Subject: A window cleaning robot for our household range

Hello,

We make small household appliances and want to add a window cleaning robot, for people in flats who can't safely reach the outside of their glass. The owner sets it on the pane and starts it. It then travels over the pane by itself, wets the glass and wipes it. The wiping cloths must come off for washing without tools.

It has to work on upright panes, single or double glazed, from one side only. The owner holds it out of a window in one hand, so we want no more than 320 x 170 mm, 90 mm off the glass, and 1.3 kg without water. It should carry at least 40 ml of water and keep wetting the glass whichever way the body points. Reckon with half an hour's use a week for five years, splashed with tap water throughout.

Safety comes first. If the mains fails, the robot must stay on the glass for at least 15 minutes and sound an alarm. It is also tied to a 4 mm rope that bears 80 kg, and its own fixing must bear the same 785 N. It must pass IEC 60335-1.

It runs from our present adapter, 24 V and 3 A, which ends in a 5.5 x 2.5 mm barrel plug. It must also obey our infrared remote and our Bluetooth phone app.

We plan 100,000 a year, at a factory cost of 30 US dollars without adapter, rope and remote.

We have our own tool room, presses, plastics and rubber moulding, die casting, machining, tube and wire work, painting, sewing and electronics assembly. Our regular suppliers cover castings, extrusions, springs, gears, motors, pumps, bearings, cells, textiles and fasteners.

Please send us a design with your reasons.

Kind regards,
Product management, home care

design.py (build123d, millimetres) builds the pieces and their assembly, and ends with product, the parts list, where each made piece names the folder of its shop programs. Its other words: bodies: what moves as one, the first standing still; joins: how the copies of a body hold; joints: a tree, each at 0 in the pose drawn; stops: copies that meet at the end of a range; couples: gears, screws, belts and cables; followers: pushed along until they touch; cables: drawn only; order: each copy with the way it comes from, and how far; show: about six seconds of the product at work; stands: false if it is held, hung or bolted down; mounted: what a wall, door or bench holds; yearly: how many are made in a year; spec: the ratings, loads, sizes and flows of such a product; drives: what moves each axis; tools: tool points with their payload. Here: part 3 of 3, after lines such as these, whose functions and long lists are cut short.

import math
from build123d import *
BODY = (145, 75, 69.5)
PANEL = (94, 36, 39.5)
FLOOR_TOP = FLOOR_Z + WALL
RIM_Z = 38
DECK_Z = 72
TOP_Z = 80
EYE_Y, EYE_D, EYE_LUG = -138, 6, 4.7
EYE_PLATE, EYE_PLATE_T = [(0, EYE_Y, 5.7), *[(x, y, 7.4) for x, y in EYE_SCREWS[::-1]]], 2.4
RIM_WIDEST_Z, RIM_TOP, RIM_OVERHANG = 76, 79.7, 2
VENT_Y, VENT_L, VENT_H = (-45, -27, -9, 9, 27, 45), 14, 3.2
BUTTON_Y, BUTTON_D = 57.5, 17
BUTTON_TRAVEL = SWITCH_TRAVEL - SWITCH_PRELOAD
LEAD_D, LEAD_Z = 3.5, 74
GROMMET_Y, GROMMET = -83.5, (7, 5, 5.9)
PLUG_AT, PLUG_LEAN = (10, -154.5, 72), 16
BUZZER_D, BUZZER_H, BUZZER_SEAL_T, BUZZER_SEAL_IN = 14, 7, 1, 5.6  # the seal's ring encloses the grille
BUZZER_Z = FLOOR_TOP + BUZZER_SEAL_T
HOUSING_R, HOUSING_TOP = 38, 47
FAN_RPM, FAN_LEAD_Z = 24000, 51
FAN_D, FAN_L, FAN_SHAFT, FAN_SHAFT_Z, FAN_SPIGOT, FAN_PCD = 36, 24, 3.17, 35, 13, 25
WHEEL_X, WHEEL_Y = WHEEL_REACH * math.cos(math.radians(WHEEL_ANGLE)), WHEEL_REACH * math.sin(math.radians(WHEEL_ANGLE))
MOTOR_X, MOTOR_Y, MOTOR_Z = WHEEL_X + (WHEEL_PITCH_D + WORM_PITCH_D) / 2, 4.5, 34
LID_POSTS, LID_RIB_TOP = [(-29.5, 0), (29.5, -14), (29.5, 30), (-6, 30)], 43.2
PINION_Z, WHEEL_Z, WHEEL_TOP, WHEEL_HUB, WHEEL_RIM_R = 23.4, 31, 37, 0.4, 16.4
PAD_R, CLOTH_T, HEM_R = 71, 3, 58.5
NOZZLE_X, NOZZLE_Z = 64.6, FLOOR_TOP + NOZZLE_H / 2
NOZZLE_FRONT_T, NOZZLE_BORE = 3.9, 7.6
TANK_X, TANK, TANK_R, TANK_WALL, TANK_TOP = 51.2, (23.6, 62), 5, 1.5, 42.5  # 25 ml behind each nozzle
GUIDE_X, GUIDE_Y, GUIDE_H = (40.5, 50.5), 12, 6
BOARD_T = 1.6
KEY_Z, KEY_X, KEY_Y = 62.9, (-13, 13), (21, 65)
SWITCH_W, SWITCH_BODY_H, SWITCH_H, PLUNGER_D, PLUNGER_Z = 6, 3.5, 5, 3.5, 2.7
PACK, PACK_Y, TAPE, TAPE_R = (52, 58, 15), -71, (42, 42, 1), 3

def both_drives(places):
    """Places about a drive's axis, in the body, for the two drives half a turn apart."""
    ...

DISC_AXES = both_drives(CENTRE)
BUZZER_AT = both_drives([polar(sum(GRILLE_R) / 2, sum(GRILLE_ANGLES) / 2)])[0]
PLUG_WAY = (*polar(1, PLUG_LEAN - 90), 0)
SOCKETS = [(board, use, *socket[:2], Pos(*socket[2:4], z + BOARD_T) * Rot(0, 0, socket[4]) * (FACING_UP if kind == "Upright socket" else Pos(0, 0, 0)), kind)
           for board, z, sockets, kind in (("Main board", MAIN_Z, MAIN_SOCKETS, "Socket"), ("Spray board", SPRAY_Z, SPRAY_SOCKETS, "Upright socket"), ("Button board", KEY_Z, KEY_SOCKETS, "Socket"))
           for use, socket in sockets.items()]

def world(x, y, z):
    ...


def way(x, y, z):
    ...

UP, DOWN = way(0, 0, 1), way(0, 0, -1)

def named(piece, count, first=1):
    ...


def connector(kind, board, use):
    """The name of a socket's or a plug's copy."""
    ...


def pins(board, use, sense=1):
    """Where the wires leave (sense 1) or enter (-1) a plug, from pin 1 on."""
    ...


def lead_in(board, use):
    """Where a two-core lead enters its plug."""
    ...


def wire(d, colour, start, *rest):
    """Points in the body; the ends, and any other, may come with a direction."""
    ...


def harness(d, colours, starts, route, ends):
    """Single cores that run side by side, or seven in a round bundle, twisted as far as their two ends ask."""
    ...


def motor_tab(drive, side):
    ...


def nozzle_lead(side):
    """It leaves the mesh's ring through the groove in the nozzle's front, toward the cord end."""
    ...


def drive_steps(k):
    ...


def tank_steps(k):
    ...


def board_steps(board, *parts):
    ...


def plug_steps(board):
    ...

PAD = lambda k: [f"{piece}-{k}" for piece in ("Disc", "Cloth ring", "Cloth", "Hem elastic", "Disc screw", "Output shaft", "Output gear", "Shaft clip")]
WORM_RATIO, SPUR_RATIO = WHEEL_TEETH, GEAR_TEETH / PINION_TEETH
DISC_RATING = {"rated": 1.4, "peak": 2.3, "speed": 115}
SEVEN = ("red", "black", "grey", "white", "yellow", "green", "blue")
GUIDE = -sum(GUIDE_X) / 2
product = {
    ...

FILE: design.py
    "bodies": {
        "pad A": PAD(1),
        "body": [f"{piece}-1" for piece in (
            "Chassis", "Eye plate", "Shell", "Panel rim", "Panel", "Duct gasket", "Duct cover", "Fan housing", "Fan motor",
            "Pressure tube", "Main board", "Spray board", "Button board", "Vacuum sensor", "Switch body", "Battery tape", "Battery", "Lead grommet", "Power plug", "Plug sleeve",
            "Buzzer seal", "Buzzer", "Bluetooth module")]
        + [f"{piece}-{k}" for k in (1, 2) for piece in (
            "Gear case", "Gear case lid", "Case gasket", "Drive motor", "Suppression capacitor", "Wheel pin", "Lower bush", "Upper bush", "Thrust washer", "Disc seal", "Worm bearing outer",
            "Tank", "Tank lid", "Wick", "Vent patch", "Filler seal", "Fill cap", "Nozzle front", "Mesh disc", "Mesh ring", "Fan motor screw")]
        + [connector(kind, *s[:2]) for kind in ("Socket", "Plug") for s in SOCKETS]
        + named("Shell screw", 6) + named("Panel screw", 4) + named("Fan screw", 4) + named("Case screw", 8) + named("Board screw", 9) + named("Motor screw", 4) + named("Tank screw", 4),
        "pad B": PAD(2),
        "impeller": ["Fan rotor-1", "Impeller-1", "Impeller shroud-1"],
        **{f"wheel {name}": [f"Worm wheel-{k}"] for k, name in enumerate("AB", 1)},
        **{f"rotor {name}": [f"{piece}-{k}" for piece in ("Drive motor shaft", "Worm", "Worm bearing inner", "Worm clip")] for k, name in enumerate("AB", 1)},
        "button": ["Button-1"],
        "plunger": ["Switch plunger-1"],
    },
    # The welds are ultrasonic. The elastic hem of each cloth springs shut behind the rim of its ring.
    "joins": [
        ["Impeller-1", "Fan rotor-1", "press"], ["Impeller shroud-1", "Impeller-1", "weld"],
        ["Battery tape-1", "Gear case lid-2", "glue"], ["Battery-1", "Battery tape-1", "glue"],
        ["Buzzer seal-1", "Chassis-1", "glue"], ["Buzzer-1", "Buzzer seal-1", "glue"], ["Bluetooth module-1", "Main board-1", "solder"],
        ["Vacuum sensor-1", "Spray board-1", "solder"], ["Switch body-1", "Button board-1", "solder"],
        ["Pressure tube-1", "Chassis-1", "press"], ["Pressure tube-1", "Vacuum sensor-1", "press"],
        *[[connector("Socket", *s[:2]), f"{s[0]}-1", "solder"] for s in SOCKETS],
        *[[connector("Plug", *s[:2]), connector("Socket", *s[:2]), "press"] for s in SOCKETS],
        *[[f"{a}-{k}", f"{b}-{k}", how] for k in (1, 2) for a, b, how in (
            ("Worm", "Drive motor shaft", "press"), ("Lower bush", "Gear case", "press"), ("Upper bush", "Gear case lid", "press"), ("Wheel pin", "Gear case", "press"),
            ("Suppression capacitor", "Drive motor", "solder"),
            ("Cloth ring", "Disc", "snap"), ("Cloth", "Cloth ring", "snap"), ("Hem elastic", "Cloth", "sew"),
            ("Tank lid", "Tank", "weld"), ("Nozzle front", "Tank", "weld"), ("Vent patch", "Tank lid", "glue"), ("Fill cap", "Tank", "snap"))],
        *[[f"Disc seal-{k}", "Chassis-1", "press"] for k in (1, 2)],
    ],
    "joints": [
        {"name": "disc A", "type": "hinge", "on": "pad A", "moves": "body", "at": world(*DISC_AXES[0], FLOOR_TOP), "axis": DOWN},
        {"name": "disc B", "type": "hinge", "on": "body", "moves": "pad B", "at": world(*DISC_AXES[1], FLOOR_TOP), "axis": UP},
        {"name": "fan", "type": "hinge", "on": "body", "moves": "impeller", "at": world(0, 0, HOUSING_TOP), "axis": UP},
        *[{"name": f"wheel {name}", "type": "hinge", "on": "body", "moves": f"wheel {name}", "at": world(*place, WHEEL_Z), "axis": UP}
          for name, place in zip("AB", both_drives([(WHEEL_X, WHEEL_Y)]))],
        *[{"name": f"rotor {name}", "type": "hinge", "on": "body", "moves": f"rotor {name}", "at": world(*place, MOTOR_Z), "axis": way(0, s, 0)}
          for name, s, place in zip("AB", (1, -1), both_drives([(MOTOR_X, MOTOR_Y)]))],
        {"name": "button", "type": "slide", "on": "body", "moves": "button", "at": world(0, BUTTON_Y, TOP_Z), "axis": DOWN, "range": [0, BUTTON_TRAVEL]},
        {"name": "plunger", "type": "slide", "on": "body", "moves": "plunger", "at": world(0, BUTTON_Y, KEY_Z + BOARD_T + SWITCH_BODY_H), "axis": DOWN, "range": [0, BUTTON_TRAVEL]},
    ],
    "stops": [{"joint": "button", "at": 0, "between": ["Button-1", "Panel-1"]}, {"joint": "button", "at": BUTTON_TRAVEL, "between": ["Button-1", "Switch plunger-1"]},
              {"joint": "plunger", "at": BUTTON_TRAVEL, "between": ["Switch plunger-1", "Switch body-1"]}],
    "followers": [{"joint": "plunger", "between": ["Switch plunger-1", "Button-1"], "toward": -1}],  # the switch's dome returns both
    "couples": [couple for k, name in enumerate("AB", 1) for couple in (
        {"follows": f"wheel {name}", "drive": f"disc {name}", "ratio": -SPUR_RATIO, "between": [f"Worm wheel-{k}", f"Output gear-{k}"]},
        {"follows": f"rotor {name}", "drive": f"wheel {name}", "ratio": -WORM_RATIO, "between": [f"Worm-{k}", f"Worm wheel-{k}"]})],
    "drives": [
        {"joint": "disc A", "by": ["Drive motor-1", "Drive motor shaft-1"], **DISC_RATING},
        {"joint": "disc B", "by": ["Drive motor-2", "Drive motor shaft-2"], **DISC_RATING},
        {"joint": "fan", "by": ["Fan motor-1", "Fan rotor-1"], "rated": 0.01, "peak": 0.015, "speed": FAN_RPM * 6},
    ],
    "tools": [{"on": "Cloth-2", "at": world(*DISC_AXES[1], 0), "payload_kg": 0.05}],

    # Rails
    #   24 V, 3 A: outside adapter, power lead, main board J1, 3.15 A slow fuse. One diode feeds the bus from it, and another the two bridges; they also block a reversed supply.
    #     At work: fan 1.3 A, disc motors 2 x 0.35 A, spray 0.1 A, 2.1 A in all. With the fan and both bridges at their limits: 1.55 + 2 x 0.6 + 0.1 = 2.85 A.
    #     The charger (16.8 V, 0.2 A, with pre-charge, end of charge and thermistor) is held off while the fan runs.
    #   14.8 V, 3 A: backup pack, J2. It is switched in while the fan runs, and takes over the bus through a diode when the lead is dead; it cannot feed the discs.
    #   Bus: fan, charger, buzzer, and the spray board behind a 0.5 A resettable fuse.   3.3 V, 0.1 A: step-down converter on the main board.
    # Loads and sensors
    #   Fan motor: driver inside; four cores (bus, ground, PWM, speed) to J3.
    #   Disc motors A and B: DRV8870 bridges with shunts, red and black pairs to J5 and J6, a capacitor across each motor. The worms hold, so there are no brakes; the gyro stands for encoders.
    #   Mesh discs: MOSFET and coil on the spray board, two-core leads. Vacuum sensor: on that board, with its own 3.3 V regulator, I2C. Seven-core harness to J4.
    #   Button, lamps and infrared receiver: button board, seven-core harness to J7. The button stops both bridges; the fan runs on until it is held for 2 s.
    #   Buzzer: driven from the bus through a transistor, two cores to J8. Bluetooth module: on the main board, at 3.3 V.
    "cables": [
        wire(LEAD_D, "black", ((0, GROMMET_Y + GROMMET[1] / 2, LEAD_Z), (0, -1, 0)), ((0, -PANEL[0] - 1, LEAD_Z), (0, -1, 0)), (1.1, -115, 73.5), (3.6, -135, 72.3), (PLUG_AT, PLUG_WAY)),
        # The cover's two leads have service loops, stowed beside drive A, so that it can lie open next to the chassis.
        *harness(1.6, ("red", "black"), [((0.85 * s, GROMMET_Y + GROMMET[1] / 2, LEAD_Z), (0, 1, 0)) for s in (-1, 1)],
                 [(0, -74, 73.8), (0, -63, 70.9), (-2, -52, 65), (-14, -40, 62), (-33, -30, 56), (GUIDE + 0.5, -GUIDE_Y - 2, 49), (GUIDE, 0, 48), (GUIDE, GUIDE_Y, 48), (-46, 32, 47),
                  (-46, 46, 38), (-48, 62, 26), (-52, 80, 22), (-51, 92, 24), (-46, 95, 31), (-43, 87, 37), (-48, 73, 42), (-52, 62, 49), (-46, 55.5, 53)], pins("Main board", "supply", -1)),
        *harness(0.9, SEVEN, pins("Button board", "main"),
                 [(-25, 43, 64.5), (-38, 43, 58.5), (-50, 47, 50), (-57, 58, 41), (-61, 76, 33), (-59, 96, 30), (-50, 110, 32), (-43, 111, 39), (-46, 102, 45.5), (-50, 93, 49.5), (-44, 87.3, 51.5)],
                 pins("Main board", "keys", -1)),
        *harness(1.2, ("black", "white", "red"), [((-14 + 1.4 * s, PACK_Y + PACK[1] / 2, LID_RIB_TOP + TAPE[2] + PACK[2] / 2), (0, 1, 0)) for s in (-1, 0, 1)],
                 [(-18, -33, 50), (-36, -25, 48.5), (GUIDE + 1.7, -GUIDE_Y, 45.5), (GUIDE + 1.7, 0, 45.3), (GUIDE + 1.7, GUIDE_Y, 45.5), (-36, 25, 48.5), (-17, 30, 51)], pins("Main board", "battery", -1)),
        *harness(1.2, ("yellow", "blue", "black", "red"), [((1.3 * s, FAN_D / 2 - 0.1, FAN_LEAD_Z), (0, 1, 0)) for s in (-1.5, -0.5, 0.5, 1.5)],
                 [(0, 22, FAN_LEAD_Z), (0, 28, FAN_LEAD_Z)], pins("Main board", "fan", -1)),
        *harness(0.9, ("red", "black"), [((BUZZER_AT[0] + 3 + 0.8 * s, BUZZER_AT[1] + 1, BUZZER_Z + BUZZER_H), (0, 0, 1)) for s in (1, -1)],
                 [(-36, 119, 34), (-28, 120.5, 44), (-18, 123, 50.5)], pins("Main board", "buzzer", -1)),
        wire(1.2, "red", motor_tab(0, -1), (39, 35, 42), (35.5, 30.5, 48.5), (31, 33, 51.2), pins("Main board", "motor A", -1)[0]),
        wire(1.2, "black", motor_tab(0, 1), (56, 35.5, 43), (46, 33, 50), (36.5, 33.5, 52), pins("Main board", "motor A", -1)[1]),
        *[wire(1.2, colour, motor_tab(1, -s), (-48.5 + 6 * s, -33.5, 44.3), (-48.2 + s, -23, 46), *[(GUIDE - 2.5 + 0.7 * s, y, 45) for y in (-GUIDE_Y, 0, GUIDE_Y)], (-42 + s, 26 - s / 2, 45.8),
               (-32.5 + s, 32.5 - s / 2, 50), end) for s, colour, end in zip((-1, 1), ("black", "red"), pins("Main board", "motor B", -1))],
        *harness(0.9, SEVEN, pins("Main board", "spray"),
                 [(21, 30, 51), (36, 23, 49), (-GUIDE - 0.5, GUIDE_Y, 46.5), (-GUIDE, 0, 46), (-GUIDE, -GUIDE_Y, 46), (47, -32, 47.5), (50.5, -44, 47), (52, -49, 41)], pins("Spray board", "main", -1)),
        wire(1.4, "black", *nozzle_lead(1), (66, -38, 33.6), (65, -45, 37), (61, -51.5, 41.5), (58.3, -55.3, 39), lead_in("Spray board", "right")),
        wire(1.4, "black", *nozzle_lead(-1), (-64, -31, 36), (-60, -34, 44), (-50, -33, 50), (-30, -36, 52.5), (-15, -34, 54), (5, -35, 50), (28, -36, 48.5), (41, -44, 46), (45.5, -53.5, 41),
             lead_in("Spray board", "left")),
    ],
    "order": [
        *drive_steps(1), *drive_steps(2), *tank_steps(1), *tank_steps(2),
        {"group": "impeller", "steps": [{"put": ["Impeller-1"]}, {"put": ["Impeller shroud-1"], "from": DOWN, "travel": 8}]},
        {"group": "fan", "steps": [
            {"put": ["Fan housing-1"]},
            {"put": ["Fan motor-1", "Fan rotor-1"], "from": UP, "travel": 25},
            {"put": named("Fan motor screw", 2), "from": DOWN, "travel": 25},
            {"put": ["@impeller"], "from": DOWN, "travel": 20}]},
        {"group": "duct", "steps": [{"put": ["Duct cover-1"]}, {"put": ["Duct gasket-1"], "from": DOWN, "travel": 6}]},
        board_steps("Main board", ["Bluetooth module-1"]), board_steps("Spray board", ["Vacuum sensor-1"]), board_steps("Button board", ["Switch body-1", "Switch plunger-1"]),
        {"group": "face", "steps": [{"put": ["Panel-1"]}, {"put": ["Button-1"], "from": DOWN, "travel": 15}, {"put": ["Panel rim-1"], "from": DOWN, "travel": 15}]},
        {"group": "cover", "steps": [
            {"put": ["Shell-1"]},
            {"put": ["Lead grommet-1"], "from": UP, "travel": 10},
            {"put": ["@face"], "from": UP, "travel": 15},
            {"put": named("Panel screw", 4), "from": DOWN, "travel": 40},
            {"put": ["@button board"], "from": DOWN, "travel": 40},
            {"put": named("Board screw", 3, 7), "from": DOWN, "travel": 40},
            {"put": [connector("Plug", "Button board", "main")], "path": [way(-5.5, 0, 0), way(0, 0, -40)]}]},
        {"put": ["Chassis-1"]},
        {"put": named("Case gasket", 2), "from": UP, "travel": 25},
        {"put": ["@drive 1"], "from": UP, "travel": 35},
        {"put": ["@drive 2"], "from": UP, "travel": 35},
        {"put": named("Case screw", 8), "from": UP, "travel": 35},
        {"put": ["@duct"], "from": UP, "travel": 30},
        {"put": ["@fan"], "from": UP, "travel": 30},
        {"put": named("Fan screw", 4), "from": UP, "travel": 55},
        {"put": ["@tank 1"], "from": UP, "travel": 40},
        {"put": ["@tank 2"], "from": UP, "travel": 40},
        {"put": named("Tank screw", 4), "from": DOWN, "travel": 15},
        {"put": ["Eye plate-1"], "from": UP, "travel": 15},
        {"put": ["Buzzer seal-1"], "from": UP, "travel": 30},
        {"put": ["Buzzer-1"], "from": UP, "travel": 30},
        {"put": ["@main board"], "from": UP, "travel": 30},
        {"put": ["@spray board"], "from": UP, "travel": 40},
        {"put": named("Board screw", 6), "from": UP, "travel": 50},
        {"put": ["Battery tape-1"], "from": UP, "travel": 15},
        {"put": ["Battery-1"], "from": UP, "travel": 15},
        {"put": ["Pressure tube-1"], "from": UP, "travel": 35},
        *plug_steps("Spray board"), *plug_steps("Main board"),  # the cover lies open beside the chassis while its two leads are plugged in
        {"put": ["@cover"], "from": UP, "travel": 45},
        {"put": ["Power plug-1", "Plug sleeve-1"], "from": UP, "travel": 20},
        {"put": named("Shell screw", 6), "from": DOWN, "travel": 40},
        {"put": named("Fill cap", 2), "from": DOWN, "travel": 15},
        {"put": named("Disc seal", 2), "from": DOWN, "travel": 12},
        {"put": named("Disc", 2), "from": DOWN, "travel": 12},
        {"put": named("Disc screw", 2), "from": DOWN, "travel": 15},
        {"put": ["@pad 1"], "from": DOWN, "travel": 15},
        {"put": ["@pad 2"], "from": DOWN, "travel": 15},
    ],
    "show": [
        {"move": {"button": BUTTON_TRAVEL}, "seconds": 0.3},
        {"move": {"button": 0, "fan": 1080}, "seconds": 0.6},
        {"move": {"disc A": 35, "disc B": 130, "fan": 4320}, "seconds": 1.2},
        {"move": {"disc A": -35, "disc B": -60, "fan": 9360}, "seconds": 1.7},
        {"move": {"disc A": 35, "disc B": 130, "fan": 14400}, "seconds": 1.7},
        {"move": {"disc A": 0, "disc B": 0, "fan": 17640}, "seconds": 1.2},
    ],
    "stands": False,
    "mounted": ["Cloth-1"],
    "spec": {
        "size": [2 * BODY[1], TOP_Z + 0.5, None],
        "grams": 1100,
        "volts": 24,
        "watts": 72,
        "flows": [
            *[{"of": "water", "bar": 0.01, "in": world(s * TANK_X, 0, FLOOR_TOP + 6), "out": world(s * (NOZZLE_X + NOZZLE_FRONT_T - 0.8), 0, NOZZLE_Z)} for s in (1, -1)],
            *[{"of": "air", "bar": 0.03, "in": world(x + 37, y, CLOTH_T + 1.5), "out": world(PANEL[2] - RIM_OVERHANG - 1, VENT_Y[3], DECK_Z + VENT_H / 2), "bore": 6} for x, y in DISC_AXES]],
        "loads": [{"on": "Eye plate-1", "newtons": 785, "way": way(0, -1, 0), "at": world(0, EYE_Y - EYE_D / 2, RIM_Z - EYE_PLATE_T / 2)}],  # the rope's 80 kg; a fall of 1 m gives about 270 N
    },
}
